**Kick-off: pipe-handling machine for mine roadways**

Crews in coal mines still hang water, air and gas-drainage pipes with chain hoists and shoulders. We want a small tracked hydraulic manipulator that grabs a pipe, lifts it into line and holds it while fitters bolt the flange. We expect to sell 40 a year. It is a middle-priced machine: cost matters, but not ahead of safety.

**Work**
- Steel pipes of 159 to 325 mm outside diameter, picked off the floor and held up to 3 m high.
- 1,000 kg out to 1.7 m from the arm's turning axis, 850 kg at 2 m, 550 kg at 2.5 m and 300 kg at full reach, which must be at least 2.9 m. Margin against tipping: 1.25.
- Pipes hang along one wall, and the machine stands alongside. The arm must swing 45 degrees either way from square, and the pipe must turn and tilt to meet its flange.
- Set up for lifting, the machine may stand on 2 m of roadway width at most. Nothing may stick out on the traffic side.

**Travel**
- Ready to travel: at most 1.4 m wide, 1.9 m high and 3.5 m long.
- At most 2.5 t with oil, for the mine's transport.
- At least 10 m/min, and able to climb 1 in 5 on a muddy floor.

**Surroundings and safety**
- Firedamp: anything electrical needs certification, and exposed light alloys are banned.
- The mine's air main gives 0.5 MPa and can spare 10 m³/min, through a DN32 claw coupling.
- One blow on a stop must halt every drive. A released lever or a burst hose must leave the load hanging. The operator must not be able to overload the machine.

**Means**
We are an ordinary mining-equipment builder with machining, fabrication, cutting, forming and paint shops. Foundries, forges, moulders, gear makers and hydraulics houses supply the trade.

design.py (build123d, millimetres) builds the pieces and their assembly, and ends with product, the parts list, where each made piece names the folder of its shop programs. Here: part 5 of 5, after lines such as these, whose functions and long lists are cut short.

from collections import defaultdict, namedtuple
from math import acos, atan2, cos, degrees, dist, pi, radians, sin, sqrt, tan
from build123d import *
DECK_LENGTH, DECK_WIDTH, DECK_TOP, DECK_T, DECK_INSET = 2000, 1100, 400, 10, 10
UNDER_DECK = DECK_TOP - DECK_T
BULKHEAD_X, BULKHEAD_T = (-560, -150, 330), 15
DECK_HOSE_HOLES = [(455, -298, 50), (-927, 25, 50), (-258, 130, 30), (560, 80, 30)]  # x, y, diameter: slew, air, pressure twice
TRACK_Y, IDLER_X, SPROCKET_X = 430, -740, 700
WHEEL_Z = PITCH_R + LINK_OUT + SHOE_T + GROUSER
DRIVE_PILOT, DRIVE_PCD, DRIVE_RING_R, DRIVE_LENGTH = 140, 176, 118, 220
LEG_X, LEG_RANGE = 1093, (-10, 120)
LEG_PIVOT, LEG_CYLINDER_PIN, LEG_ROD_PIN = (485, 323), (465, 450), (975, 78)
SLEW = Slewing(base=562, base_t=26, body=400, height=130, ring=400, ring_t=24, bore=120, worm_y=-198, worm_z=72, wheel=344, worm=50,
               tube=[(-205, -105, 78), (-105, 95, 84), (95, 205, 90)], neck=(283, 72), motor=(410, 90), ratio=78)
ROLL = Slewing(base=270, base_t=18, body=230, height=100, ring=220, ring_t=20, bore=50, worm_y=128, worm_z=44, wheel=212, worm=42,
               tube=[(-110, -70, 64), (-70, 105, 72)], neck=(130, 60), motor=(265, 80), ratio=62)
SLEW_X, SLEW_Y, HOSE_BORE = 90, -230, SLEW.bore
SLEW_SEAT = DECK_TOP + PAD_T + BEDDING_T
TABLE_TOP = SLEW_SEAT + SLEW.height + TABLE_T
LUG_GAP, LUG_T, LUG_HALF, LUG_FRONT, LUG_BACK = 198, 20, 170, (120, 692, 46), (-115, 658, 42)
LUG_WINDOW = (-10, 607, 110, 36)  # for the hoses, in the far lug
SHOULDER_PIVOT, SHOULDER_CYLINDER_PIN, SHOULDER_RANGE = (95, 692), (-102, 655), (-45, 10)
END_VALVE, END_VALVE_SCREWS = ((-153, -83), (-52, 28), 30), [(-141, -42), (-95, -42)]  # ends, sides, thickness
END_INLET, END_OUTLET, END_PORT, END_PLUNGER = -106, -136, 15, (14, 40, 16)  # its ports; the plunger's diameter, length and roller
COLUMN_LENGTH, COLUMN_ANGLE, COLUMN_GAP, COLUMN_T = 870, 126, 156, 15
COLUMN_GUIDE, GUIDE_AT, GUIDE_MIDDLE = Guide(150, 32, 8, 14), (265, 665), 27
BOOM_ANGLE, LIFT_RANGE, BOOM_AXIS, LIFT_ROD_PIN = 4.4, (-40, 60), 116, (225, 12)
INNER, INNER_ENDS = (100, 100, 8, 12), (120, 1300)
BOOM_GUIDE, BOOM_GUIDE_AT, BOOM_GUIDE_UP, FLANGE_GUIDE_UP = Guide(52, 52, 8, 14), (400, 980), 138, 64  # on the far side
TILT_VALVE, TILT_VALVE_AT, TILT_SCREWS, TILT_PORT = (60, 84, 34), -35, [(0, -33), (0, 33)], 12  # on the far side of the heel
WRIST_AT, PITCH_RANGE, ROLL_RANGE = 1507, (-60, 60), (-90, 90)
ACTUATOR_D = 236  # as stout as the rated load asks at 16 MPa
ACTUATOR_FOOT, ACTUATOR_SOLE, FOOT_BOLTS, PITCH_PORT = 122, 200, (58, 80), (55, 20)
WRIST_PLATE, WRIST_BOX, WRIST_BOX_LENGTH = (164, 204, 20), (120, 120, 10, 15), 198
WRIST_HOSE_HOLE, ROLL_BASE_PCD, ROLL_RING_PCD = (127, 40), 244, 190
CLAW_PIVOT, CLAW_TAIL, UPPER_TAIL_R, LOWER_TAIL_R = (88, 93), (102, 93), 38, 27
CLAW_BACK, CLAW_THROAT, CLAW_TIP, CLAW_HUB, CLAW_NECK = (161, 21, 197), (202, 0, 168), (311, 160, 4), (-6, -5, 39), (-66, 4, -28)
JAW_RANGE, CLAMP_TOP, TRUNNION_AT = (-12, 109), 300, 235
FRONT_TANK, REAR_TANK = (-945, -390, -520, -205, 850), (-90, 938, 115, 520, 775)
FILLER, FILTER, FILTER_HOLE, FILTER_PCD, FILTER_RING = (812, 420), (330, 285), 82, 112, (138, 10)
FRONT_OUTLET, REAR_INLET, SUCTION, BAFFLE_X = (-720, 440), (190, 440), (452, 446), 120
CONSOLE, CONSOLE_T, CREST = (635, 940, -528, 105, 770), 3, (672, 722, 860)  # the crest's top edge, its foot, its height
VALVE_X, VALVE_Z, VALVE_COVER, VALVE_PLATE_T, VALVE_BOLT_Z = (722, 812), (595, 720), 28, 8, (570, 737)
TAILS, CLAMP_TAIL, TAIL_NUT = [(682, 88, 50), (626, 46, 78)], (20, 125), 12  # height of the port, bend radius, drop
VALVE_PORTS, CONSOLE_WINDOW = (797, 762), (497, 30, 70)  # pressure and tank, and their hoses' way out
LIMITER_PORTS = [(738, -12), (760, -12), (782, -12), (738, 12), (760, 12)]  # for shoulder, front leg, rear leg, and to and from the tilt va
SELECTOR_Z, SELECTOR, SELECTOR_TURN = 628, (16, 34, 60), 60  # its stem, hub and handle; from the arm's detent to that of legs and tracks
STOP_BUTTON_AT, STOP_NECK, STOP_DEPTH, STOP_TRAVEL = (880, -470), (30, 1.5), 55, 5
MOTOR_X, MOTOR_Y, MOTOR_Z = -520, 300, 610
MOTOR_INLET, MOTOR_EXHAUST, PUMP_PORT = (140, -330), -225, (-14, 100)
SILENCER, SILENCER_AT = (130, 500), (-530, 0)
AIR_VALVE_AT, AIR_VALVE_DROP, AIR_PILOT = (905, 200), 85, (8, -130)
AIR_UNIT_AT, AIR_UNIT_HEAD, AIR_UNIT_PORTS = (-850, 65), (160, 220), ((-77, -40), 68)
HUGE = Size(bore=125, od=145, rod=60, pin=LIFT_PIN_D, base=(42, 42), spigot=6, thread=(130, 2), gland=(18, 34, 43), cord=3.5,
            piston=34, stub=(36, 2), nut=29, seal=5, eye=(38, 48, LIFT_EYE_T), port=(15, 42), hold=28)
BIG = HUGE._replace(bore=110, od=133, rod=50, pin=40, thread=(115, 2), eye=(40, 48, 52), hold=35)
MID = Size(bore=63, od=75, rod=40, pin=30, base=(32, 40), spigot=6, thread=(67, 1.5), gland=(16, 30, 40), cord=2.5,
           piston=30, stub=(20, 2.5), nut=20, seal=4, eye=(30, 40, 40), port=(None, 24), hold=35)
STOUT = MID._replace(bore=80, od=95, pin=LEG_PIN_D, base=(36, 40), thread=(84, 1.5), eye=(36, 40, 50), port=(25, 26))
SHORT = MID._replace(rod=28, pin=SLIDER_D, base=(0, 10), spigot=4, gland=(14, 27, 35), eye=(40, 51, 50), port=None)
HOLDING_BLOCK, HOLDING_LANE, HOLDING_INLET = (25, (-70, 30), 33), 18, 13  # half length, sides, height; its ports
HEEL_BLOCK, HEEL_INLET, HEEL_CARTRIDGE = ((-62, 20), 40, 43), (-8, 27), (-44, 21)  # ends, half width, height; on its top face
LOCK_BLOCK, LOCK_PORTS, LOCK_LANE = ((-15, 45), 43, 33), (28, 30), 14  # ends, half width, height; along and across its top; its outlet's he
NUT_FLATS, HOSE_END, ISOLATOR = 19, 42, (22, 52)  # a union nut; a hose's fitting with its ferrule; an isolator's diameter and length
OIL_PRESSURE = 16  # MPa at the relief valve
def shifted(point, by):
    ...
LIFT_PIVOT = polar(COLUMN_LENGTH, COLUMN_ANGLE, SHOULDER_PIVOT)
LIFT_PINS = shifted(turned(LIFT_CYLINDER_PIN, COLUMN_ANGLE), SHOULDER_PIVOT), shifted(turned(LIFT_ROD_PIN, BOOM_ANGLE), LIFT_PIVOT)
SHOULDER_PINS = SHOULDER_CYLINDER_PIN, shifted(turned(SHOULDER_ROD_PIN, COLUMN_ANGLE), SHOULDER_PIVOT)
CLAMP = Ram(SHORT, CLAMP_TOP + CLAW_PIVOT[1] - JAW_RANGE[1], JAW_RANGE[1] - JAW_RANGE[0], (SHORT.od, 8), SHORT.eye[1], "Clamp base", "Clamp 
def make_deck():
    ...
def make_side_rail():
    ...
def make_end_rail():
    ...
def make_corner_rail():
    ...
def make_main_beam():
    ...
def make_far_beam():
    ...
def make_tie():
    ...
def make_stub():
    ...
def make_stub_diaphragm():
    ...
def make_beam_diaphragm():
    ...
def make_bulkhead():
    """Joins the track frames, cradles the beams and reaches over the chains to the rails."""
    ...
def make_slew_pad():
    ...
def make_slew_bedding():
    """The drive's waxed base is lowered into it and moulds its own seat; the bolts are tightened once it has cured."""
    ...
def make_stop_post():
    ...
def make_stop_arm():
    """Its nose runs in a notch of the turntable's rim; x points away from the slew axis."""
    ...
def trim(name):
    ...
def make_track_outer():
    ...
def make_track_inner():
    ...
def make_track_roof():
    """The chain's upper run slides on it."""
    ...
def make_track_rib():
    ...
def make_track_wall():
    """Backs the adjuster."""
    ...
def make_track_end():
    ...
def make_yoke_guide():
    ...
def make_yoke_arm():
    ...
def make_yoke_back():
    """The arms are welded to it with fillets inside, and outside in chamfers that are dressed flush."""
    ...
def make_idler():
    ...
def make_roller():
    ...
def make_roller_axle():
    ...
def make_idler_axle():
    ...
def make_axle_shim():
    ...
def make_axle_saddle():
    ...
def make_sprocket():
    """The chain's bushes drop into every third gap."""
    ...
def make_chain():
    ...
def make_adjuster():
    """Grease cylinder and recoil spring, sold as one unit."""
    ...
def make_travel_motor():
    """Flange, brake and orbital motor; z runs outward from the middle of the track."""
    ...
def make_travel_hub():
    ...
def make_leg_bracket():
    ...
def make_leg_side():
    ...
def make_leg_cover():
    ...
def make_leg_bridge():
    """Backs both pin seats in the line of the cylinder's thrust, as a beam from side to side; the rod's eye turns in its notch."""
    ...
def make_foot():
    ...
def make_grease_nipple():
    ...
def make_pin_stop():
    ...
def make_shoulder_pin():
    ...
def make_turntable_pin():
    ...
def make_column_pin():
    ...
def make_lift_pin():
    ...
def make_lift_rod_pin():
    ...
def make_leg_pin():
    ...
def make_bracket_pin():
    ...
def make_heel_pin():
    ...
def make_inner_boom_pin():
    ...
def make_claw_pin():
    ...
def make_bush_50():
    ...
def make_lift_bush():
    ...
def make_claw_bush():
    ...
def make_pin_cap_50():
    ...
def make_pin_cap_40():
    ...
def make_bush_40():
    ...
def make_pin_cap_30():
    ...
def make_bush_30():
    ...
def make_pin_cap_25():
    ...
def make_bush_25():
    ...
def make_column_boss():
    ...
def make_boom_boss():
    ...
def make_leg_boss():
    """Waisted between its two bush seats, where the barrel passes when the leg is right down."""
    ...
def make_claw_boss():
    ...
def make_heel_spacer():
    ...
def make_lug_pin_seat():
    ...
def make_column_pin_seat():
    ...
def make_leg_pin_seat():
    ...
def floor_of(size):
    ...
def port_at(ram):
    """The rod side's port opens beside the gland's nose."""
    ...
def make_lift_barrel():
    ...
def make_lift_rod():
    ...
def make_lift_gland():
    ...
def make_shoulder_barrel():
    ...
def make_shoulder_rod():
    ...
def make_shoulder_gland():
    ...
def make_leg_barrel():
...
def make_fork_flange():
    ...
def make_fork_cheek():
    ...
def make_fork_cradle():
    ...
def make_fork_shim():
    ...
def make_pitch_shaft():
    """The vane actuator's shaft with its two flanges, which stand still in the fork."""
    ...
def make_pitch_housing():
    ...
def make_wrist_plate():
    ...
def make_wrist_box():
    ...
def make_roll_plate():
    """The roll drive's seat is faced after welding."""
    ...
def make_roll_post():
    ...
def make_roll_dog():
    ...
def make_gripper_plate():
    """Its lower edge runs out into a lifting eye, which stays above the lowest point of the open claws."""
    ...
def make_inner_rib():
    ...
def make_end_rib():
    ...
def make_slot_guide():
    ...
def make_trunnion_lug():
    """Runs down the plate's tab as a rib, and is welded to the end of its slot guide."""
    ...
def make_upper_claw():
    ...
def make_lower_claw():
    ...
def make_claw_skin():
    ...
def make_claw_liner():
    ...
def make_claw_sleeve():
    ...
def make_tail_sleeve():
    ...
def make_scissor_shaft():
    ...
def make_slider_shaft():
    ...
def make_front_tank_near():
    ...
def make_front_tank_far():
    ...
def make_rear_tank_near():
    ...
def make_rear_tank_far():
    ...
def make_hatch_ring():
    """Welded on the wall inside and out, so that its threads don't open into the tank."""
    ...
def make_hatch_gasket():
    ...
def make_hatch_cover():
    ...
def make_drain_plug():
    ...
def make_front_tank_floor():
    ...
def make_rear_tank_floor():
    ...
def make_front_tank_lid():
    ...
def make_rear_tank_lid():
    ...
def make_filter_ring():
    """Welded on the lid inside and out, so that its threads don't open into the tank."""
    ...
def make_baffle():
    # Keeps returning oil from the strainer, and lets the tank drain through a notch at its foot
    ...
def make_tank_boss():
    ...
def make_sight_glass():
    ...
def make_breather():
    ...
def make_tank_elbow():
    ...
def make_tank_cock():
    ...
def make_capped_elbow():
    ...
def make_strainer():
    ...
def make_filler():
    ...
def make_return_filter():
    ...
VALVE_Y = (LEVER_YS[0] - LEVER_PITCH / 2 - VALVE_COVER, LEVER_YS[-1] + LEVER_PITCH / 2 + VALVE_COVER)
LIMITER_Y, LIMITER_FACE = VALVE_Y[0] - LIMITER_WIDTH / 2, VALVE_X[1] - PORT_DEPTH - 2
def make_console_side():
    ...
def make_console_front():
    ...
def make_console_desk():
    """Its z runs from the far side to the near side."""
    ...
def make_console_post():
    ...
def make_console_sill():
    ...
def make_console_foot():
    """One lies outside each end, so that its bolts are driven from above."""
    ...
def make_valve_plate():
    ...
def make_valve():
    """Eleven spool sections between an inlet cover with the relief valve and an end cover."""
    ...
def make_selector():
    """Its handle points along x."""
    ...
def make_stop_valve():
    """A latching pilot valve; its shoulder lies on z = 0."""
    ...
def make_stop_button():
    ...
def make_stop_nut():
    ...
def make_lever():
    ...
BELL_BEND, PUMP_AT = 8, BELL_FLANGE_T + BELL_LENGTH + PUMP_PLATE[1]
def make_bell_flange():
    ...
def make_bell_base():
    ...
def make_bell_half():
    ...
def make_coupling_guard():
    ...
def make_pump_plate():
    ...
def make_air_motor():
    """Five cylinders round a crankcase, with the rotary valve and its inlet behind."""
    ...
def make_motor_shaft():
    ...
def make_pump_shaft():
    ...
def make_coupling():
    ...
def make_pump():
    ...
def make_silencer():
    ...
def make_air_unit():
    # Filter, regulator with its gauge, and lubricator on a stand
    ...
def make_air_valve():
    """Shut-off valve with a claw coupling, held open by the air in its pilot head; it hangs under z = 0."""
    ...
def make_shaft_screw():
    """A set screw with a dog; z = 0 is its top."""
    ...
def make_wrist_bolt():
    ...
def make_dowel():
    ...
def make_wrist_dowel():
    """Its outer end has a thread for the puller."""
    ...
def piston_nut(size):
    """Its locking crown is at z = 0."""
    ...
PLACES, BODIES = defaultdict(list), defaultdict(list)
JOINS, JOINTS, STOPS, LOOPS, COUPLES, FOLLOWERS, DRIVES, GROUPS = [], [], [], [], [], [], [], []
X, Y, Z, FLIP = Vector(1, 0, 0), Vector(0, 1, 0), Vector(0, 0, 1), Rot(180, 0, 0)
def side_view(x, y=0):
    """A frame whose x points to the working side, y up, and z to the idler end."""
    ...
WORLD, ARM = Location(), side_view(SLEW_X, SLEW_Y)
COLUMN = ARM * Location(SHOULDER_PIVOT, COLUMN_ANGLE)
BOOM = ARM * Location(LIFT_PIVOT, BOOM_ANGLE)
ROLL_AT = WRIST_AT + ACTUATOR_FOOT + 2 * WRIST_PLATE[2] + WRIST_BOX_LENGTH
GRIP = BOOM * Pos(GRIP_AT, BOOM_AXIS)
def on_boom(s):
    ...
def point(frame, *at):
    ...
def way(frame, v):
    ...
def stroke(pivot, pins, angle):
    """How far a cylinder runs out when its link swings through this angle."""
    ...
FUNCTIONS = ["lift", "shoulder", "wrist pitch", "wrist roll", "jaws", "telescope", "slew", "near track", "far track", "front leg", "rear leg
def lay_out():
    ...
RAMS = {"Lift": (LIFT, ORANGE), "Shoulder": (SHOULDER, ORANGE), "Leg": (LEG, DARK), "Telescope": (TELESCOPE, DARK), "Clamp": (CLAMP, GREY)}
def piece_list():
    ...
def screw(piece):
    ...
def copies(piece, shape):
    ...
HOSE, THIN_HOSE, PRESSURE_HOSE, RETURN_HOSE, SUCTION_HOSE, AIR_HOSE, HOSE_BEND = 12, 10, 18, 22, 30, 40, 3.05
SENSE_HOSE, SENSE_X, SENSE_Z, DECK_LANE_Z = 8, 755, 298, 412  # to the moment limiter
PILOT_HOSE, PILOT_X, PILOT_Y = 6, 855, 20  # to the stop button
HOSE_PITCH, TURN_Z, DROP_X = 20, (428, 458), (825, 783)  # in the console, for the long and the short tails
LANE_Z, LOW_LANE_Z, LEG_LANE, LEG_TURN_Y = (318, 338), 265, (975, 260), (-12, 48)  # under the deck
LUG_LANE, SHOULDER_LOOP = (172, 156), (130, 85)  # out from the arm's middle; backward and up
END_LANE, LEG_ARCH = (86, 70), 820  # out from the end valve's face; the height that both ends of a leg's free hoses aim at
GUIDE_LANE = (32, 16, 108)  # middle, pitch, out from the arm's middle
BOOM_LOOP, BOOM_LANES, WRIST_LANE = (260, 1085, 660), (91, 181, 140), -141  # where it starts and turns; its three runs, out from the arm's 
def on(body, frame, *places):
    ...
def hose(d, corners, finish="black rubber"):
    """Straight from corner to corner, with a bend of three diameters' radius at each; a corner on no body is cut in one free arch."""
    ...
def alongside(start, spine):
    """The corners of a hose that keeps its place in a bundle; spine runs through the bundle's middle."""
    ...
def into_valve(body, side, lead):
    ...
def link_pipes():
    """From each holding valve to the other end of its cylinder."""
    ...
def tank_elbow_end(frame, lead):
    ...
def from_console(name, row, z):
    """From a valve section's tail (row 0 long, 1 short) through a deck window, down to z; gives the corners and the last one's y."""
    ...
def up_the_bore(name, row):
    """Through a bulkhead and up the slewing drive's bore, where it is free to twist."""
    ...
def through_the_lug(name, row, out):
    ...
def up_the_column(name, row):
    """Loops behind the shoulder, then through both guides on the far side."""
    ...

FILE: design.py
def along_the_boom(name, row):
    """Over the lift pivot, tied to the boom's two guides, and round a rolling loop that pays out for the telescope and, through the flange's guide, for the wrist."""
    (join, front, back), (first, second, last), corners = BOOM_LOOP, BOOM_LANES, up_the_column(name, row)
    out, up, high, low = (THIN_HOSE + 3) * (FUNCTIONS.index(name) - 3), (THIN_HOSE + 3) * (row - 0.5), BOOM_GUIDE_UP, FLANGE_GUIDE_UP
    bend = on("column", COLUMN, (0, GUIDE_LANE[0]), (COLUMN_LENGTH, GUIDE_LANE[0])) + on("boom", BOOM, (join, high))
    corners += [("column", alongside(corners[-1][1], bend)[0][1] - X * 16)] + on("boom", BOOM, (join, high + up, first + out))
    loop = on("boom", BOOM, (join, high, first), (front, high, first), (front, high, second), (back, high, second))
    corners += alongside(corners[-1][1], loop + on("inner boom", BOOM, (back, low, second), (back + 100, low, second)))
    return corners + on("inner boom", BOOM, *((INNER_ENDS[1] + s, low - up, last - out) for s in (-60, 100))), -up, last - out


def arm_hoses(row):
    side, axis = row - 0.5, BOOM_AXIS
    lift = up_the_bore("lift", row)
    lift += on("turntable", ARM, *((s, LUG_WINDOW[1] + 8, -HOSE_PITCH * side) for s in (2.5 * HOSE_PITCH, LUG_HALF)))
    lift += into_valve("lift barrel", -side, 115)
    face, y = PLACES["End valve"][0] * Pos(0, 0, END_VALVE[2]), -2 * side * END_PORT
    face_out = LUG_GAP / 2 + LUG_T + END_VALVE[2]
    feed = through_the_lug("shoulder", row, face_out + END_LANE[row]) + on("turntable", face, (END_INLET, y, END_LANE[row]), (END_INLET, y, 0))
    shoulder = on("turntable", face, (END_OUTLET, y, 0), (END_OUTLET, y, END_LANE[row]))
    shoulder += into_valve("shoulder barrel", side, face_out + END_LANE[row] - HOLDING_BLOCK[0])
    telescope = up_the_column("telescope", row) + on("boom", BOOM, (-125 - 22 * row, 20, 104))
    telescope += on("boom", PLACES["Heel valve"][0], *((HEEL_INLET[0], -2 * side * HEEL_INLET[1], HEEL_BLOCK[2] + run) for run in (102 + 22 * row, 0)))

    pitch, up, out = along_the_boom("wrist pitch", row)
    low, port = WRIST_LANE + up - 22, -2 * side * PITCH_PORT[1]
    pitch += on("wrist", BOOM * Pos(WRIST_AT + PITCH_PORT[0], axis), (0, low, out), (0, low, port), (0, -ACTUATOR_D / 2, port))
    roll, up, out = along_the_boom("wrist roll", row)
    x, low = ROLL.motor[0] - 48 - 30 * side, WRIST_LANE + up
    roll += on("wrist", BOOM, (WRIST_AT + 130, axis + low, out)) + on("wrist", on_boom(ROLL_AT), (x, low, -70), (x, low, ROLL.worm_z),
                                                                      (x, ROLL.worm_y - ROLL.motor[1] / 2 - 18, ROLL.worm_z))
    jaws, up, out = along_the_boom("jaws", row)
    hole_at = WRIST_AT + ACTUATOR_FOOT + WRIST_PLATE[2] + WRIST_HOSE_HOLE[0]
    jaws += on("wrist", BOOM, (hole_at, axis + up, out), (hole_at, axis + up, 0))
    inlet = into_valve("clamp barrel", side, 0)[1:]
    jaws += [("gripper", inlet[0][1] - Vector(way(GRIP, Y)) * (CLAMP_TOP - SHORT.base[1] - port_at(CLAMP) - HOLDING_BLOCK[0] - up)), *inlet]
    return [*(hose(HOSE, corners) for corners in (lift, feed, shoulder)), *(hose(THIN_HOSE, corners) for corners in (telescope, pitch, roll, jaws))]


def onto_leg(name, k, z, across, fitting, inset=0):
    """From under the deck at z, in an arch over the bracket, down into a fitting of that length on the lock valve."""
    end, x, out, top = 2 * k - 1, LEG_LANE[0], LEG_LANE[1] - inset, LOCK_BLOCK[2]
    corners = on("frame", WORLD, (end * x, LEG_TURN_Y[k], z), (end * x, -out, z))
    corners += on("frame", side_view(end * LEG_X), (out, z, -across), (out, DECK_TOP, -across)) + on(None, side_view(end * LEG_X), (out, LEG_ARCH, -across))
    return corners + on(f"{name} barrel", PLACES["Lock valve"][k], (LOCK_PORTS[0], across, top + HOSE_END + 45), (LOCK_PORTS[0], across, top + fitting))


def chassis_hoses(row):
    side, routes = row - 0.5, []
    x, y, _ = DECK_HOSE_HOLES[0]
    port_z, x = SLEW_SEAT + SLEW.worm_z, x - HOSE_PITCH * side
    routes.append(from_console("slew", row, LOW_LANE_Z + 16 * side)[0] + on("frame", WORLD, (x, y, LOW_LANE_Z + 16 * side), (x, y, port_z),
            (x, SLEW_Y + SLEW.worm_y + SLEW.motor[1] / 2 + 18, port_z)))
    for name, out in (("near track", -1), ("far track", 1)):
        routes.append(from_console(name, row, WHEEL_Z)[0] + on("frame", WORLD, *((SPROCKET_X - 50 * side, out * (TRACK_Y - DRIVE_LENGTH - lead),
                WHEEL_Z) for lead in (50, 0))))
    for k, (name, end) in enumerate((("front leg", -1), ("rear leg", 1))):
        z = LANE_Z[row if end < 0 else 1 - row]
        routes.append(from_console(name, row, z)[0] + onto_leg(name, k, z, 2 * side * LOCK_PORTS[1], HOSE_END))
    return [hose(HOSE, corners) for corners in routes]

def supply_hoses():
    (pressure_x, tank_x), port_y, port_z = VALVE_PORTS, VALVE_Y[1] - VALVE_COVER / 2, VALVE_Z[0] - 10
    pump_x, pump_z, lane = MOTOR_X + PUMP_AT + PUMP_PORT[1], MOTOR_Z + PUMP_PORT[0], LANE_Z[1] + 10
    _, (air_x, air_y, _), (_, up_y, _), (down_x, _, _) = DECK_HOSE_HOLES
    head, inlet_z, valve_z = DECK_TOP + AIR_UNIT_HEAD[0], MOTOR_Z + MOTOR_INLET[0], UNDER_DECK - AIR_VALVE_DROP
    outlet, low, high, filter_z = shifted((0, AIR_UNIT_PORTS[1]),
                                          AIR_UNIT_AT), CONSOLE_WINDOW[0] - 18, CONSOLE_WINDOW[0] + 18, REAR_TANK[4] + FILTER_RING[1] + 22
    frame = lambda *places: on("frame", WORLD, *places)
    return [
        hose(AIR_HOSE, frame((AIR_VALVE_AT[0] - 60, AIR_VALVE_AT[1], valve_z), (720, AIR_VALVE_AT[1], valve_z), (420, air_y, LOW_LANE_Z),
                             (air_x, air_y, LOW_LANE_Z), (air_x, air_y, head))),
        hose(AIR_HOSE, frame((*outlet, DECK_TOP + AIR_UNIT_HEAD[1]), (*outlet, inlet_z), (outlet[0], MOTOR_Y - 40, inlet_z))),
        hose(AIR_HOSE, frame((MOTOR_X + MOTOR_EXHAUST, MOTOR_Y - 95, MOTOR_Z), (MOTOR_X + MOTOR_EXHAUST, SILENCER_AT[1] + 45, MOTOR_Z))),
        hose(SUCTION_HOSE, tank_elbow_end(PLACES["Strainer"][0], 0)[1:] + frame((pump_x, SUCTION[0], pump_z), (pump_x, MOTOR_Y + 60, pump_z))),
        hose(SUCTION_HOSE, tank_elbow_end(PLACES["Tank cock"][0], 62)[::-1] + frame((-235, -100, FRONT_OUTLET[1]))
             + tank_elbow_end(PLACES["Tank elbow"][0], 140)),
        hose(PRESSURE_HOSE, frame((pump_x, MOTOR_Y - 60, pump_z), (pump_x, up_y, pump_z), (pump_x, up_y, lane), (BULKHEAD_X[2] + 60, up_y, lane),
                                  (down_x, port_y, lane),
                                  (down_x, port_y, low), (pressure_x, port_y, low), (pressure_x, port_y, port_z))),
        hose(RETURN_HOSE, frame((tank_x, port_y, port_z), (tank_x, port_y, high), (down_x - 20, port_y, high), (down_x - 20, port_y, filter_z),
                                (down_x - 20, FILTER[1], filter_z), (FILTER[0] + 110, FILTER[1], filter_z)))]


def safety_hoses():
    """The moment limiter's three sensing lines, each from an isolator; its two lines to the tilt valve; and the two between air valve and stop button."""
    frame = lambda *places: on("frame", WORLD, *places)

    def down(k, y, drop_x=SENSE_X):
        (x, port_y), z = shifted(LIMITER_PORTS[k], (0, LIMITER_Y)), DECK_LANE_Z + 10 * k
        return frame((x, port_y, VALVE_Z[0] - 10), (x, port_y, z), (drop_x, y, z), (drop_x, y, SENSE_Z))

    aside, over = 30, TABLE_TOP + 15
    gauge_port = on("shoulder barrel", PLACES["Isolator"][2], *((0, 0, ISOLATOR[1] + run) for run in (40, 0)))
    routes = [down(0, SLEW_Y) + frame((SLEW_X - aside, SLEW_Y, SENSE_Z))
              + on("turntable", ARM, (0, over, aside), (-40, over, 85), (-215, over, 85)) + gauge_port]
    for k, name in enumerate(("front leg", "rear leg")):
        routes.append(down(k + 1, from_console(name, 0, SENSE_Z)[1] - HOSE * (k == 0)) + onto_leg(name, k, SENSE_Z, 0, ISOLATOR[1], HOSE))
    (middle, pitch, out), window_z, tilts = GUIDE_LANE, LUG_WINDOW[1], []
    for row, back in enumerate((22, 40)):
        lane = (middle + 3 * pitch, out + (THIN_HOSE + 3) * (row - 0.5))
        corners = down(3 + row, SLEW_Y + back, SENSE_X - SENSE_HOSE) + frame((SLEW_X - aside, SLEW_Y + back, SENSE_Z))
        corners += on("turntable", ARM, (-back, window_z, aside), (-back - 18, window_z, 85), (-back - 18, window_z, sum(LUG_LANE) / 2),
                      (-back - 40 - SHOULDER_LOOP[0], window_z + SHOULDER_LOOP[1], sum(LUG_LANE) / 2))
        corners += on("column", COLUMN, (GUIDE_AT[0] - 15, *lane), (GUIDE_AT[1] + 25, *lane), (GUIDE_AT[1] + 85, lane[0], lane[1] + 40))
        tilts.append(corners + on("boom", PLACES["Tilt valve"][0], *(((2 * row - 1) * TILT_PORT, 0, TILT_VALVE[2] + TAIL_NUT + run) for run in (35, 0))))
    (x, y), pilot_z = STOP_BUTTON_AT, UNDER_DECK + AIR_PILOT[1]
    pilots = [frame((x + d, y, CONSOLE[4] - STOP_DEPTH), (x + d, y, DECK_LANE_Z), (PILOT_X + d, PILOT_Y, DECK_LANE_Z), (PILOT_X + d, PILOT_Y, pilot_z),
                    *((AIR_VALVE_AT[0] + d, AIR_VALVE_AT[1] - run, pilot_z) for run in (80, 36))) for d in (-AIR_PILOT[0], AIR_PILOT[0])]
    return [hose(SENSE_HOSE, corners) for corners in routes] + [hose(PILOT_HOSE, corners) for corners in pilots + tilts]


def pose(shoulder, lift, telescope, pitch):
    return {"shoulder stroke": stroke(SHOULDER_PIVOT, SHOULDER_PINS, shoulder), "lift stroke": stroke(LIFT_PIVOT, LIFT_PINS, lift),
            "telescope": telescope, "wrist pitch": pitch}


def hoses():
    return supply_hoses() + safety_hoses() + link_pipes() + [h for row in (0, 1) for h in chassis_hoses(row) + arm_hoses(row)]


if __name__ == "__main__":
    order = lay_out()
    assembly = Compound(children=[
        *copies("Deck", make_deck()),  # Deck
        *copies("Side rail", make_side_rail()),  # Side rail
        *copies("Main beam", make_main_beam()),  # Main beam
        *copies("Far beam", make_far_beam()),  # Far beam
        *copies("Slew pad", make_slew_pad()),  # Slew pad
        *copies("Stop post", make_stop_post()),  # Stop post
        *copies("Stop arm", make_stop_arm()),  # Stop arm
        *copies("Stub", make_stub()),  # Stub
        *copies("Stub diaphragm", make_stub_diaphragm()),  # Stub diaphragm
        *copies("Beam diaphragm", make_beam_diaphragm()),  # Beam diaphragm
        *copies("Tie", make_tie()),  # Tie
        *copies("End rail", make_end_rail()),  # End rail
        *copies("Corner rail", make_corner_rail()),  # Corner rail
        *copies("Leg bracket", make_leg_bracket()),  # Leg bracket
        *copies("Leg boss", make_leg_boss()),  # Leg boss
        *copies("Pin stop", make_pin_stop()),  # Pin stop
        *copies("Bulkhead", make_bulkhead()),  # Bulkhead
        *copies("Track inner", make_track_inner()),  # Track inner
        *copies("Track outer", make_track_outer()),  # Track outer
        *copies("Track wall", make_track_wall()),  # Track wall
        *copies("Track end", make_track_end()),  # Track end
        *copies("Yoke guide", make_yoke_guide()),  # Yoke guide
        *copies("Track roof", make_track_roof()),  # Track roof
        *copies("Track rib", make_track_rib()),  # Track rib
        *copies("Bush 30", make_bush_30()),  # Bush 30
        *copies("Arm hose trim", trim("Arm hose trim")),  # Arm hose trim
        *copies("Chassis hose trim", trim("Chassis hose trim")),  # Chassis hose trim
        *copies("Grommet 50", trim("Grommet 50")),  # Grommet 50
        *copies("Grommet 30", trim("Grommet 30")),  # Grommet 30
        *copies("Near bulkhead trim", trim("Near bulkhead trim")),  # Near bulkhead trim
        *copies("Far bulkhead trim", trim("Far bulkhead trim")),  # Far bulkhead trim
        *copies("Yoke back", make_yoke_back()),  # Yoke back
        *copies("Idler", make_idler()),  # Idler
        *copies("Idler axle", make_idler_axle()),  # Idler axle
        *copies("Idler screw", screw("Idler screw")),  # Idler screw
        *copies("Yoke arm", make_yoke_arm()),  # Yoke arm
        *copies("Pin cap 30", make_pin_cap_30()),  # Pin cap 30
        *copies("Cap screw", screw("Cap screw")),  # Cap screw
        *copies("Grease nipple", make_grease_nipple()),  # Grease nipple
        *copies("Adjuster", make_adjuster()),  # Adjuster
        *copies("Adjuster bolt", screw("Adjuster bolt")),  # Adjuster bolt
        *copies("Roller", make_roller()),  # Roller
        *copies("Roller axle", make_roller_axle()),  # Roller axle
        *copies("Roller bolt", screw("Roller bolt")),  # Roller bolt
        *copies("Short bolt", screw("Short bolt")),  # Short bolt
        *copies("Travel motor", make_travel_motor()),  # Travel motor
        *copies("Travel hub", make_travel_hub()),  # Travel hub
        *copies("Sprocket", make_sprocket()),  # Sprocket
        *copies("Track chain", make_chain()),  # Track chain
        *copies("Travel bolt", screw("Travel bolt")),  # Travel bolt
        *copies("Sprocket screw", screw("Sprocket screw")),  # Sprocket screw
        *copies("Foot", make_foot()),  # Foot
        *copies("Leg cover", make_leg_cover()),  # Leg cover
        *copies("Leg side", make_leg_side()),  # Leg side
        *copies("Leg pin seat", make_leg_pin_seat()),  # Leg pin seat
        *copies("Leg gland", make_leg_gland()),  # Leg gland
        *copies("Rod seal 40", rod_seal(MID)),  # Rod seal 40
        *copies("Wiper 40", wiper(MID)),  # Wiper 40
        *copies("Gland ring 63", o_ring(MID)),  # Gland ring 63
        *copies("Piston 63", make_piston_63()),  # Piston 63
        *copies("Piston seal 63", piston_seal(MID)),  # Piston seal 63
        *copies("Back-up ring 63", back_up_ring(MID)),  # Back-up ring 63
        *copies("Guide ring 63", guide_ring(MID)),  # Guide ring 63
        *copies("Leg rod", make_leg_rod()),  # Leg rod
        *copies("Leg barrel", make_leg_barrel()),  # Leg barrel
        *copies("Base 80", make_base_80()),  # Base 80
        *copies("Piston 80", make_piston_80()),  # Piston 80
        *copies("Piston seal 80", piston_seal(STOUT)),  # Piston seal 80
        *copies("Gland ring 80", o_ring(STOUT)),  # Gland ring 80
        *copies("Back-up ring 80", back_up_ring(STOUT)),  # Back-up ring 80
        *copies("Guide ring 80", guide_ring(STOUT)),  # Guide ring 80
        *copies("Leg eye", make_leg_eye()),  # Leg eye
        *copies("Stub ring 20", stub_ring(MID)),  # Stub ring 20
        *copies("Piston nut 20", piston_nut(MID)),  # Piston nut 20
        *copies("Base 63", make_base_63()),  # Base 63
        *copies("Weld elbow", make_weld_elbow()),  # Weld elbow
        *copies("Lock valve", make_lock_valve()),  # Lock valve
        *copies("Bracket pin", make_bracket_pin()),  # Bracket pin
        *copies("Leg pin", make_leg_pin()),  # Leg pin
        *copies("Bell base", make_bell_base()),  # Bell base
        *copies("Bell flange", make_bell_flange()),  # Bell flange
        *copies("Bell half", make_bell_half()),  # Bell half
        *copies("Air motor", make_air_motor()),  # Air motor
        *copies("Motor shaft", make_motor_shaft()),  # Motor shaft
        *copies("Coupling", make_coupling()),  # Coupling
        *copies("Pump", make_pump()),  # Pump
        *copies("Pump shaft", make_pump_shaft()),  # Pump shaft
        *copies("Coupling guard", make_coupling_guard()),  # Coupling guard
        *copies("Pump plate", make_pump_plate()),  # Pump plate
        *copies("Motor bolt", screw("Motor bolt")),  # Motor bolt
        *copies("Pump screw", screw("Pump screw")),  # Pump screw
        *copies("Base bolt", screw("Base bolt")),  # Base bolt
        *copies("Silencer", make_silencer()),  # Silencer
        *copies("Air unit", make_air_unit()),  # Air unit
        *copies("Air valve", make_air_valve()),  # Air valve
        *copies("Slew housing", slewing_housing(SLEW)),  # Slew housing
        *copies("Slew ring", slewing_ring(SLEW)),  # Slew ring
        *copies("Slew worm", slewing_worm(SLEW)),  # Slew worm
        *copies("Slew motor", slewing_motor(SLEW)),  # Slew motor
        *copies("Turntable", make_turntable()),  # Turntable
        *copies("Near lug", make_near_lug()),  # Near lug
        *copies("Pivot ring", make_pivot_ring()),  # Pivot ring
        *copies("Cylinder ring", make_cylinder_ring()),  # Cylinder ring
        *copies("Far lug", make_far_lug()),  # Far lug
        *copies("Lug pin seat", make_lug_pin_seat()),  # Lug pin seat
        *copies("Dowel", make_dowel()),  # Dowel
        *copies("Lug trim", trim("Lug trim")),  # Lug trim
        *copies("Slew bolt", screw("Slew bolt")),  # Slew bolt
        *copies("Flange bolt", screw("Flange bolt")),  # Flange bolt
        *copies("Column side", make_column_side()),  # Column side
        *copies("Column boss", make_column_boss()),  # Column boss
        *copies("Column web", make_column_web()),  # Column web
        *copies("Column back", make_column_back()),  # Column back
        *copies("Column pin seat", make_column_pin_seat()),  # Column pin seat
        *copies("Column guide", make_column_guide()),  # Column guide
        *copies("Bush 40", make_bush_40()),  # Bush 40
        *copies("Shoulder gland", make_shoulder_gland()),  # Shoulder gland
        *copies("Rod seal 60", rod_seal(HUGE)),  # Rod seal 60
        *copies("Wiper 60", wiper(HUGE)),  # Wiper 60
        *copies("Gland ring 110", o_ring(BIG)),  # Gland ring 110
        *copies("Piston 110", make_piston_110()),  # Piston 110
        *copies("Piston seal 110", piston_seal(BIG)),  # Piston seal 110
        *copies("Back-up ring 110", back_up_ring(BIG)),  # Back-up ring 110
        *copies("Guide ring 110", guide_ring(BIG)),  # Guide ring 110
        *copies("Rod seal 50", rod_seal(BIG)),  # Rod seal 50
        *copies("Wiper 50", wiper(BIG)),  # Wiper 50
        *copies("Arm eye", make_arm_eye()),  # Arm eye
        *copies("Stub ring 36", stub_ring(BIG)),  # Stub ring 36
        *copies("Piston nut 36", piston_nut(BIG)),  # Piston nut 36
        *copies("Shoulder rod", make_shoulder_rod()),  # Shoulder rod
        *copies("Shoulder barrel", make_shoulder_barrel()),  # Shoulder barrel
        *copies("Base 110", make_base_110()),  # Base 110
        *copies("Holding valve", make_holding_valve()),  # Holding valve
        *copies("Shoulder pin", make_shoulder_pin()),  # Shoulder pin
        *copies("Pin cap 40", make_pin_cap_40()),  # Pin cap 40
        *copies("Turntable pin", make_turntable_pin()),  # Turntable pin
        *copies("Column pin", make_column_pin()),  # Column pin
        *copies("Front tank floor", make_front_tank_floor()),  # Front tank floor
        *copies("Front tank near", make_front_tank_near()),  # Front tank near
        *copies("Front tank far", make_front_tank_far()),  # Front tank far
        *copies("Front tank lid", make_front_tank_lid()),  # Front tank lid
        *copies("Tank boss", make_tank_boss()),  # Tank boss
        *copies("Sight glass", make_sight_glass()),  # Sight glass
        *copies("Capped elbow", make_capped_elbow()),  # Capped elbow
        *copies("Breather", make_breather()),  # Breather
        *copies("Tank elbow", make_tank_elbow()),  # Tank elbow
        *copies("Tank cock", make_tank_cock()),  # Tank cock
        *copies("Hatch ring", make_hatch_ring()),  # Hatch ring
        *copies("Hatch gasket", make_hatch_gasket()),  # Hatch gasket
        *copies("Hatch cover", make_hatch_cover()),  # Hatch cover
        *copies("Drain plug", make_drain_plug()),  # Drain plug
        *copies("Rear tank floor", make_rear_tank_floor()),  # Rear tank floor
        *copies("Rear tank near", make_rear_tank_near()),  # Rear tank near
        *copies("Rear tank far", make_rear_tank_far()),  # Rear tank far
        *copies("Rear tank lid", make_rear_tank_lid()),  # Rear tank lid
        *copies("Baffle", make_baffle()),  # Baffle
        *copies("Filler", make_filler()),  # Filler
        *copies("Filter ring", make_filter_ring()),  # Filter ring
        *copies("Strainer", make_strainer()),  # Strainer
        *copies("Return filter", make_return_filter()),  # Return filter
        *copies("Filter screw", screw("Filter screw")),  # Filter screw
        *copies("Console side", make_console_side()),  # Console side
        *copies("Console desk", make_console_desk()),  # Console desk
        *copies("Console front", make_console_front()),  # Console front
        *copies("Valve plate", make_valve_plate()),  # Valve plate
        *copies("Console foot", make_console_foot()),  # Console foot
        *copies("Console post", make_console_post()),  # Console post
        *copies("Console sill", make_console_sill()),  # Console sill
        *copies("Valve", make_valve()),  # Valve
        *copies("Lever", make_lever()),  # Lever
        *copies("Stop valve", make_stop_valve()),  # Stop valve
        *copies("Stop button", make_stop_button()),  # Stop button
        *copies("Stop nut", make_stop_nut()),  # Stop nut
        *copies("Console trim", trim("Console trim")),  # Console trim
        *copies("Valve screw", screw("Valve screw")),  # Valve screw
        *copies("Short tail", make_short_tail()),  # Short tail
        *copies("Long tail", make_long_tail()),  # Long tail
        *copies("Outer boom", make_outer_boom()),  # Outer boom
        *copies("Boom lug", make_boom_lug()),  # Boom lug
        *copies("Boom boss", make_boom_boss()),  # Boom boss
        *copies("Collar", make_collar()),  # Collar
        *copies("Boom band", make_boom_band()),  # Boom band
        *copies("Heel ring", make_heel_ring()),  # Heel ring
        *copies("Boom guide", make_boom_guide()),  # Boom guide
        *copies("Inner boom", make_inner_boom()),  # Inner boom
        *copies("Telescope rod", make_telescope_rod()),  # Telescope rod
        *copies("Long eye", make_long_eye()),  # Long eye
        *copies("Telescope barrel", make_telescope_barrel()),  # Telescope barrel
        *copies("Telescope gland", make_telescope_gland()),  # Telescope gland
        *copies("Heel valve", make_heel_valve()),  # Heel valve
        *copies("Boom flange", make_boom_flange()),  # Boom flange
        *copies("Inner boom pin", make_inner_boom_pin()),  # Inner boom pin
        *copies("Wear pad", make_wear_pad()),  # Wear pad
        *copies("Pad peg", screw("Pad peg")),  # Pad peg
        *copies("Heel spacer", make_heel_spacer()),  # Heel spacer
        *copies("Heel pin", make_heel_pin()),  # Heel pin
        *copies("Lift gland", make_lift_gland()),  # Lift gland
        *copies("Lift rod", make_lift_rod()),  # Lift rod
        *copies("Lift barrel", make_lift_barrel()),  # Lift barrel
        *copies("Base 125", make_base_125()),  # Base 125
        *copies("Piston 125", make_piston_125()),  # Piston 125
        *copies("Piston seal 125", piston_seal(HUGE)),  # Piston seal 125
        *copies("Gland ring 125", o_ring(HUGE)),  # Gland ring 125
        *copies("Back-up ring 125", back_up_ring(HUGE)),  # Back-up ring 125
        *copies("Guide ring 125", guide_ring(HUGE)),  # Guide ring 125
        *copies("Port block", make_port_block()),  # Port block
        *copies("Lift bush", make_lift_bush()),  # Lift bush
        *copies("Lift pin", make_lift_pin()),  # Lift pin
        *copies("Pin cap 50", make_pin_cap_50()),  # Pin cap 50
        *copies("Lift rod pin", make_lift_rod_pin()),  # Lift rod pin
        *copies("Fork flange", make_fork_flange()),  # Fork flange
        *copies("Fork cheek", make_fork_cheek()),  # Fork cheek
        *copies("Pitch shaft", make_pitch_shaft()),  # Pitch shaft
        *copies("Pitch housing", make_pitch_housing()),  # Pitch housing
        *copies("Wrist plate", make_wrist_plate()),  # Wrist plate
        *copies("Wrist box", make_wrist_box()),  # Wrist box
        *copies("Roll plate", make_roll_plate()),  # Roll plate
        *copies("Roll housing", slewing_housing(ROLL)),  # Roll housing
        *copies("Roll ring", slewing_ring(ROLL)),  # Roll ring
        *copies("Roll worm", slewing_worm(ROLL)),  # Roll worm
        *copies("Roll motor", slewing_motor(ROLL)),  # Roll motor
        *copies("Fork shim", make_fork_shim()),  # Fork shim
        *copies("Roll post", make_roll_post()),  # Roll post
        *copies("Grommet 40", trim("Grommet 40")),  # Grommet 40
        *copies("Fork screw", screw("Fork screw")),  # Fork screw
        *copies("Wrist bolt", make_wrist_bolt()),  # Wrist bolt
        *copies("Roll screw", screw("Roll screw")),  # Roll screw
        *copies("Gripper plate", make_gripper_plate()),  # Gripper plate
        *copies("Slot guide", make_slot_guide()),  # Slot guide
        *copies("Trunnion lug", make_trunnion_lug()),  # Trunnion lug
        *copies("Inner rib", make_inner_rib()),  # Inner rib
        *copies("End rib", make_end_rib()),  # End rib
        *copies("Claw boss", make_claw_boss()),  # Claw boss
        *copies("Bush 25", make_bush_25()),  # Bush 25
        *copies("Roll dog", make_roll_dog()),  # Roll dog
        *copies("Clamp gland", make_clamp_gland()),  # Clamp gland
        *copies("Clamp rod", make_clamp_rod()),  # Clamp rod
        *copies("Clamp barrel", make_clamp_barrel()),  # Clamp barrel
        *copies("Clamp base", make_clamp_base()),  # Clamp base
        *copies("Clamp eye", make_clamp_eye()),  # Clamp eye
        *copies("Rod seal 28", rod_seal(SHORT)),  # Rod seal 28
        *copies("Wiper 28", wiper(SHORT)),  # Wiper 28
        *copies("Weld port", make_weld_port()),  # Weld port
        *copies("Trunnion", make_trunnion()),  # Trunnion
        *copies("Clamp tail", make_clamp_tail()),  # Clamp tail
        *copies("Gripper screw", screw("Gripper screw")),  # Gripper screw
        *copies("Trunnion screw", screw("Trunnion screw")),  # Trunnion screw
        *copies("Upper claw", make_upper_claw()),  # Upper claw
        *copies("Claw skin", make_claw_skin()),  # Claw skin
        *copies("Claw sleeve", make_claw_sleeve()),  # Claw sleeve
        *copies("Tail sleeve", make_tail_sleeve()),  # Tail sleeve
        *copies("Claw liner", make_claw_liner()),  # Claw liner
        *copies("Shaft screw", make_shaft_screw()),  # Shaft screw
        *copies("Lower claw", make_lower_claw()),  # Lower claw
        *copies("Claw pin", make_claw_pin()),  # Claw pin
        *copies("Pin cap 25", make_pin_cap_25()),  # Pin cap 25
        *copies("Slider shaft", make_slider_shaft()),  # Slider shaft
        *copies("Scissor shaft", make_scissor_shaft()),  # Scissor shaft
        *copies("Axle saddle", make_axle_saddle()),  # Axle saddle
        *copies("Axle shim", make_axle_shim()),  # Axle shim
        *copies("Leg bridge", make_leg_bridge()),  # Leg bridge
        *copies("Hose end", make_hose_end()),  # Hose end
        *copies("Isolator", make_isolator()),  # Isolator
        *copies("Slew bedding", make_slew_bedding()),  # Slew bedding
        *copies("Cam post", make_cam_post()),  # Cam post
        *copies("Shoulder cam", make_shoulder_cam()),  # Shoulder cam
        *copies("End valve", make_end_valve()),  # End valve
        *copies("End plunger", make_end_plunger()),  # End plunger
        *copies("Selector", make_selector()),  # Selector
        *copies("Socket elbow", make_socket_elbow()),  # Socket elbow
        *copies("Tilt valve", make_tilt_valve()),  # Tilt valve
        *copies("Fork cradle", make_fork_cradle()),  # Fork cradle
        *copies("Wrist dowel", make_wrist_dowel()),  # Wrist dowel
        *copies("Bush 50", make_bush_50()),  # Bush 50
        *copies("Clamp valve", make_clamp_valve()),  # Clamp valve
        *copies("Trunnion pin", make_trunnion_pin()),  # Trunnion pin
        *copies("Claw bush", make_claw_bush()),  # Claw bush
        *copies("Cam screw", screw("Cam screw")),  # Cam screw
        *copies("Block screw", screw("Block screw")),  # Block screw
    ])

    product = {
        "name": "Tracked hydraulic pipe-gripping manipulator",
        "yearly": 40,
        "pieces": piece_list(),
        "bodies": dict(BODIES),
        "joins": JOINS,
        "joints": JOINTS,
        "stops": STOPS,
        "loops": LOOPS,
        "couples": COUPLES,
        "followers": FOLLOWERS,
        "drives": DRIVES,
        # On its legs and within 55 degrees of slew, with a margin of 1.25 against tipping, it carries up to 1000 kg to 1.7 m from the
        # slew axis, 850 kg to 2 m, 550 kg to 2.5 m and 300 kg to full reach. The moment limiter cuts out at about these loads, and
        # in no pose above 0.8 of the tipping load. The lift's lever shortens below -32 degrees, so the column leans forward to take
        # a full load off the floor. The jaws open to 347 and close on pipes of 159 to 325 (DN150 to DN300) with 21 kN or more a jaw.
        "tools": [{"on": "Gripper plate-1", "at": point(GRIP, CLAW_PIVOT[0] + CLAW_TAIL[0] + CLAW_THROAT[0], 0), "payload_kg": 1000}],
        # There is nothing electric and no light metal: the machine works in firedamp.
        # Air, 0.5 MPa and 8 m3/min from the mine's main: Air valve, Air unit, Air motor, Silencer. The Air valve stays open only while
        # its pilot air passes the Stop valve on the desk: striking the button, or a torn pilot line, shuts and vents it, and all drives stop.
        # Oil, 16 MPa and 23 l/min: rear tank, Strainer, Pump, Valve with its relief, Return filter; a cock lets the front tank's reserve over.
        # Each lever in FUNCTIONS has a valve section and two hoses: to the holding or lock valve on its cylinder, which feeds one end
        # through its screw and the other through a link, or to the ports of its motor. When a lever is let go or a hose bursts,
        # these valves shut both ends, and the track brakes close.
        # The moment limiter in the Valve senses the shoulder's rod side, which carries the whole arm's moment, and shows it on its gauge.
        # The End valve shuts the shoulder's feed at each end of its range, 10 and 5 before the piston would land, so the arm always hangs on oil.
        # Over LIMITER_PRESSURE the limiter shuts off telescope out, shoulder forward and pitch. Of the lift it shuts the sense that adds reach,
        # which the Tilt valve tells it: lowering above level, raising below. Over BACKSTOP_PRESSURE only telescope in and shoulder back are left.
        # It also senses both legs, and until both are pressed to the floor it cuts out at LEGS_UP_PRESSURE: that is the empty arm at 2.2 m,
        # and 0.6 of the moment that tips the machine off its tracks.
        # The Selector feeds either the arm or legs and tracks, and over LEGS_UP_PRESSURE the limiter shuts off leg-up whatever is selected.
        # The pump only sets the legs. Under load they stand on the oil that their Lock valves shut in, above the pump's pressure,
        # so barrels, seals and sensing hoses are rated like those valves.
        # Each sensing hose starts at an Isolator on the valve, so a torn one drains no cylinder; its pressure then falls under the
        # isolator's preload, which the limiter takes as an overload.
        "cables": hoses(),
        "order": order,

        "show": [
            {"move": {**pose(-20, -15, 100, 0), "lift lever": -12, "pump": 360}, "seconds": 1.2},  # down to the pipe
            {"move": {"jaws": 102, "lift lever": 0, "jaws lever": 12, "pump": 540}, "seconds": 0.6},
            {"move": {**pose(-25, 58, 550, 15), "jaws lever": 0, "lift lever": 12, "pump": 990}, "seconds": 1.5},  # up to the roof
            {"move": {"slew": 40, "wrist roll": 30, "lift lever": 0, "slew lever": 12, "pump": 1230}, "seconds": 0.8},
            {"move": {"jaws": 0, "slew lever": 0, "pump": 1350}, "seconds": 0.4},
            {"move": {**pose(8, -15, 0, 0), "slew": -90, "wrist roll": 0, "pump": 1710}, "seconds": 1.2},  # stow, and travel on
            {"move": {"selector": SELECTOR_TURN, "pump": 1770}, "seconds": 0.2},
            {"move": {**{f"{leg} leg stroke": stroke(LEG_PIVOT, (LEG_CYLINDER_PIN, LEG_ROD_PIN), LEG_RANGE[1]) for leg in ("front", "rear")},
                      "pump": 1920}, "seconds": 0.7},
            {"move": {"near track": 180, "far track": 180, "near track lever": 12, "far track lever": 12, "pump": 2100}, "seconds": 0.6}],
        "spec": {"grams": 1900000,
                 "loads": [{"in": f"{kind} barrel-1", "bar": 10 * ram.size.hold} for kind, (ram, _) in RAMS.items()],
                 "flows": [{"of": "oil", "bar": 10 * OIL_PRESSURE,
                            "in": point(PLACES["Holding valve"][1], 2 - HOLDING_BLOCK[0], -HOLDING_INLET, HOLDING_LANE),
                            "out": point(PLACES["Base 125"][0], 0, 0, floor_of(HUGE) + 40), "bore": 4},
                           {"of": "air", "bar": 5, "in": point(PLACES["Air valve"][0], 78, 0, -AIR_VALVE_DROP),
                            "out": point(PLACES["Air valve"][0], -58, 0, -AIR_VALVE_DROP), "bore": 25}]},
    }
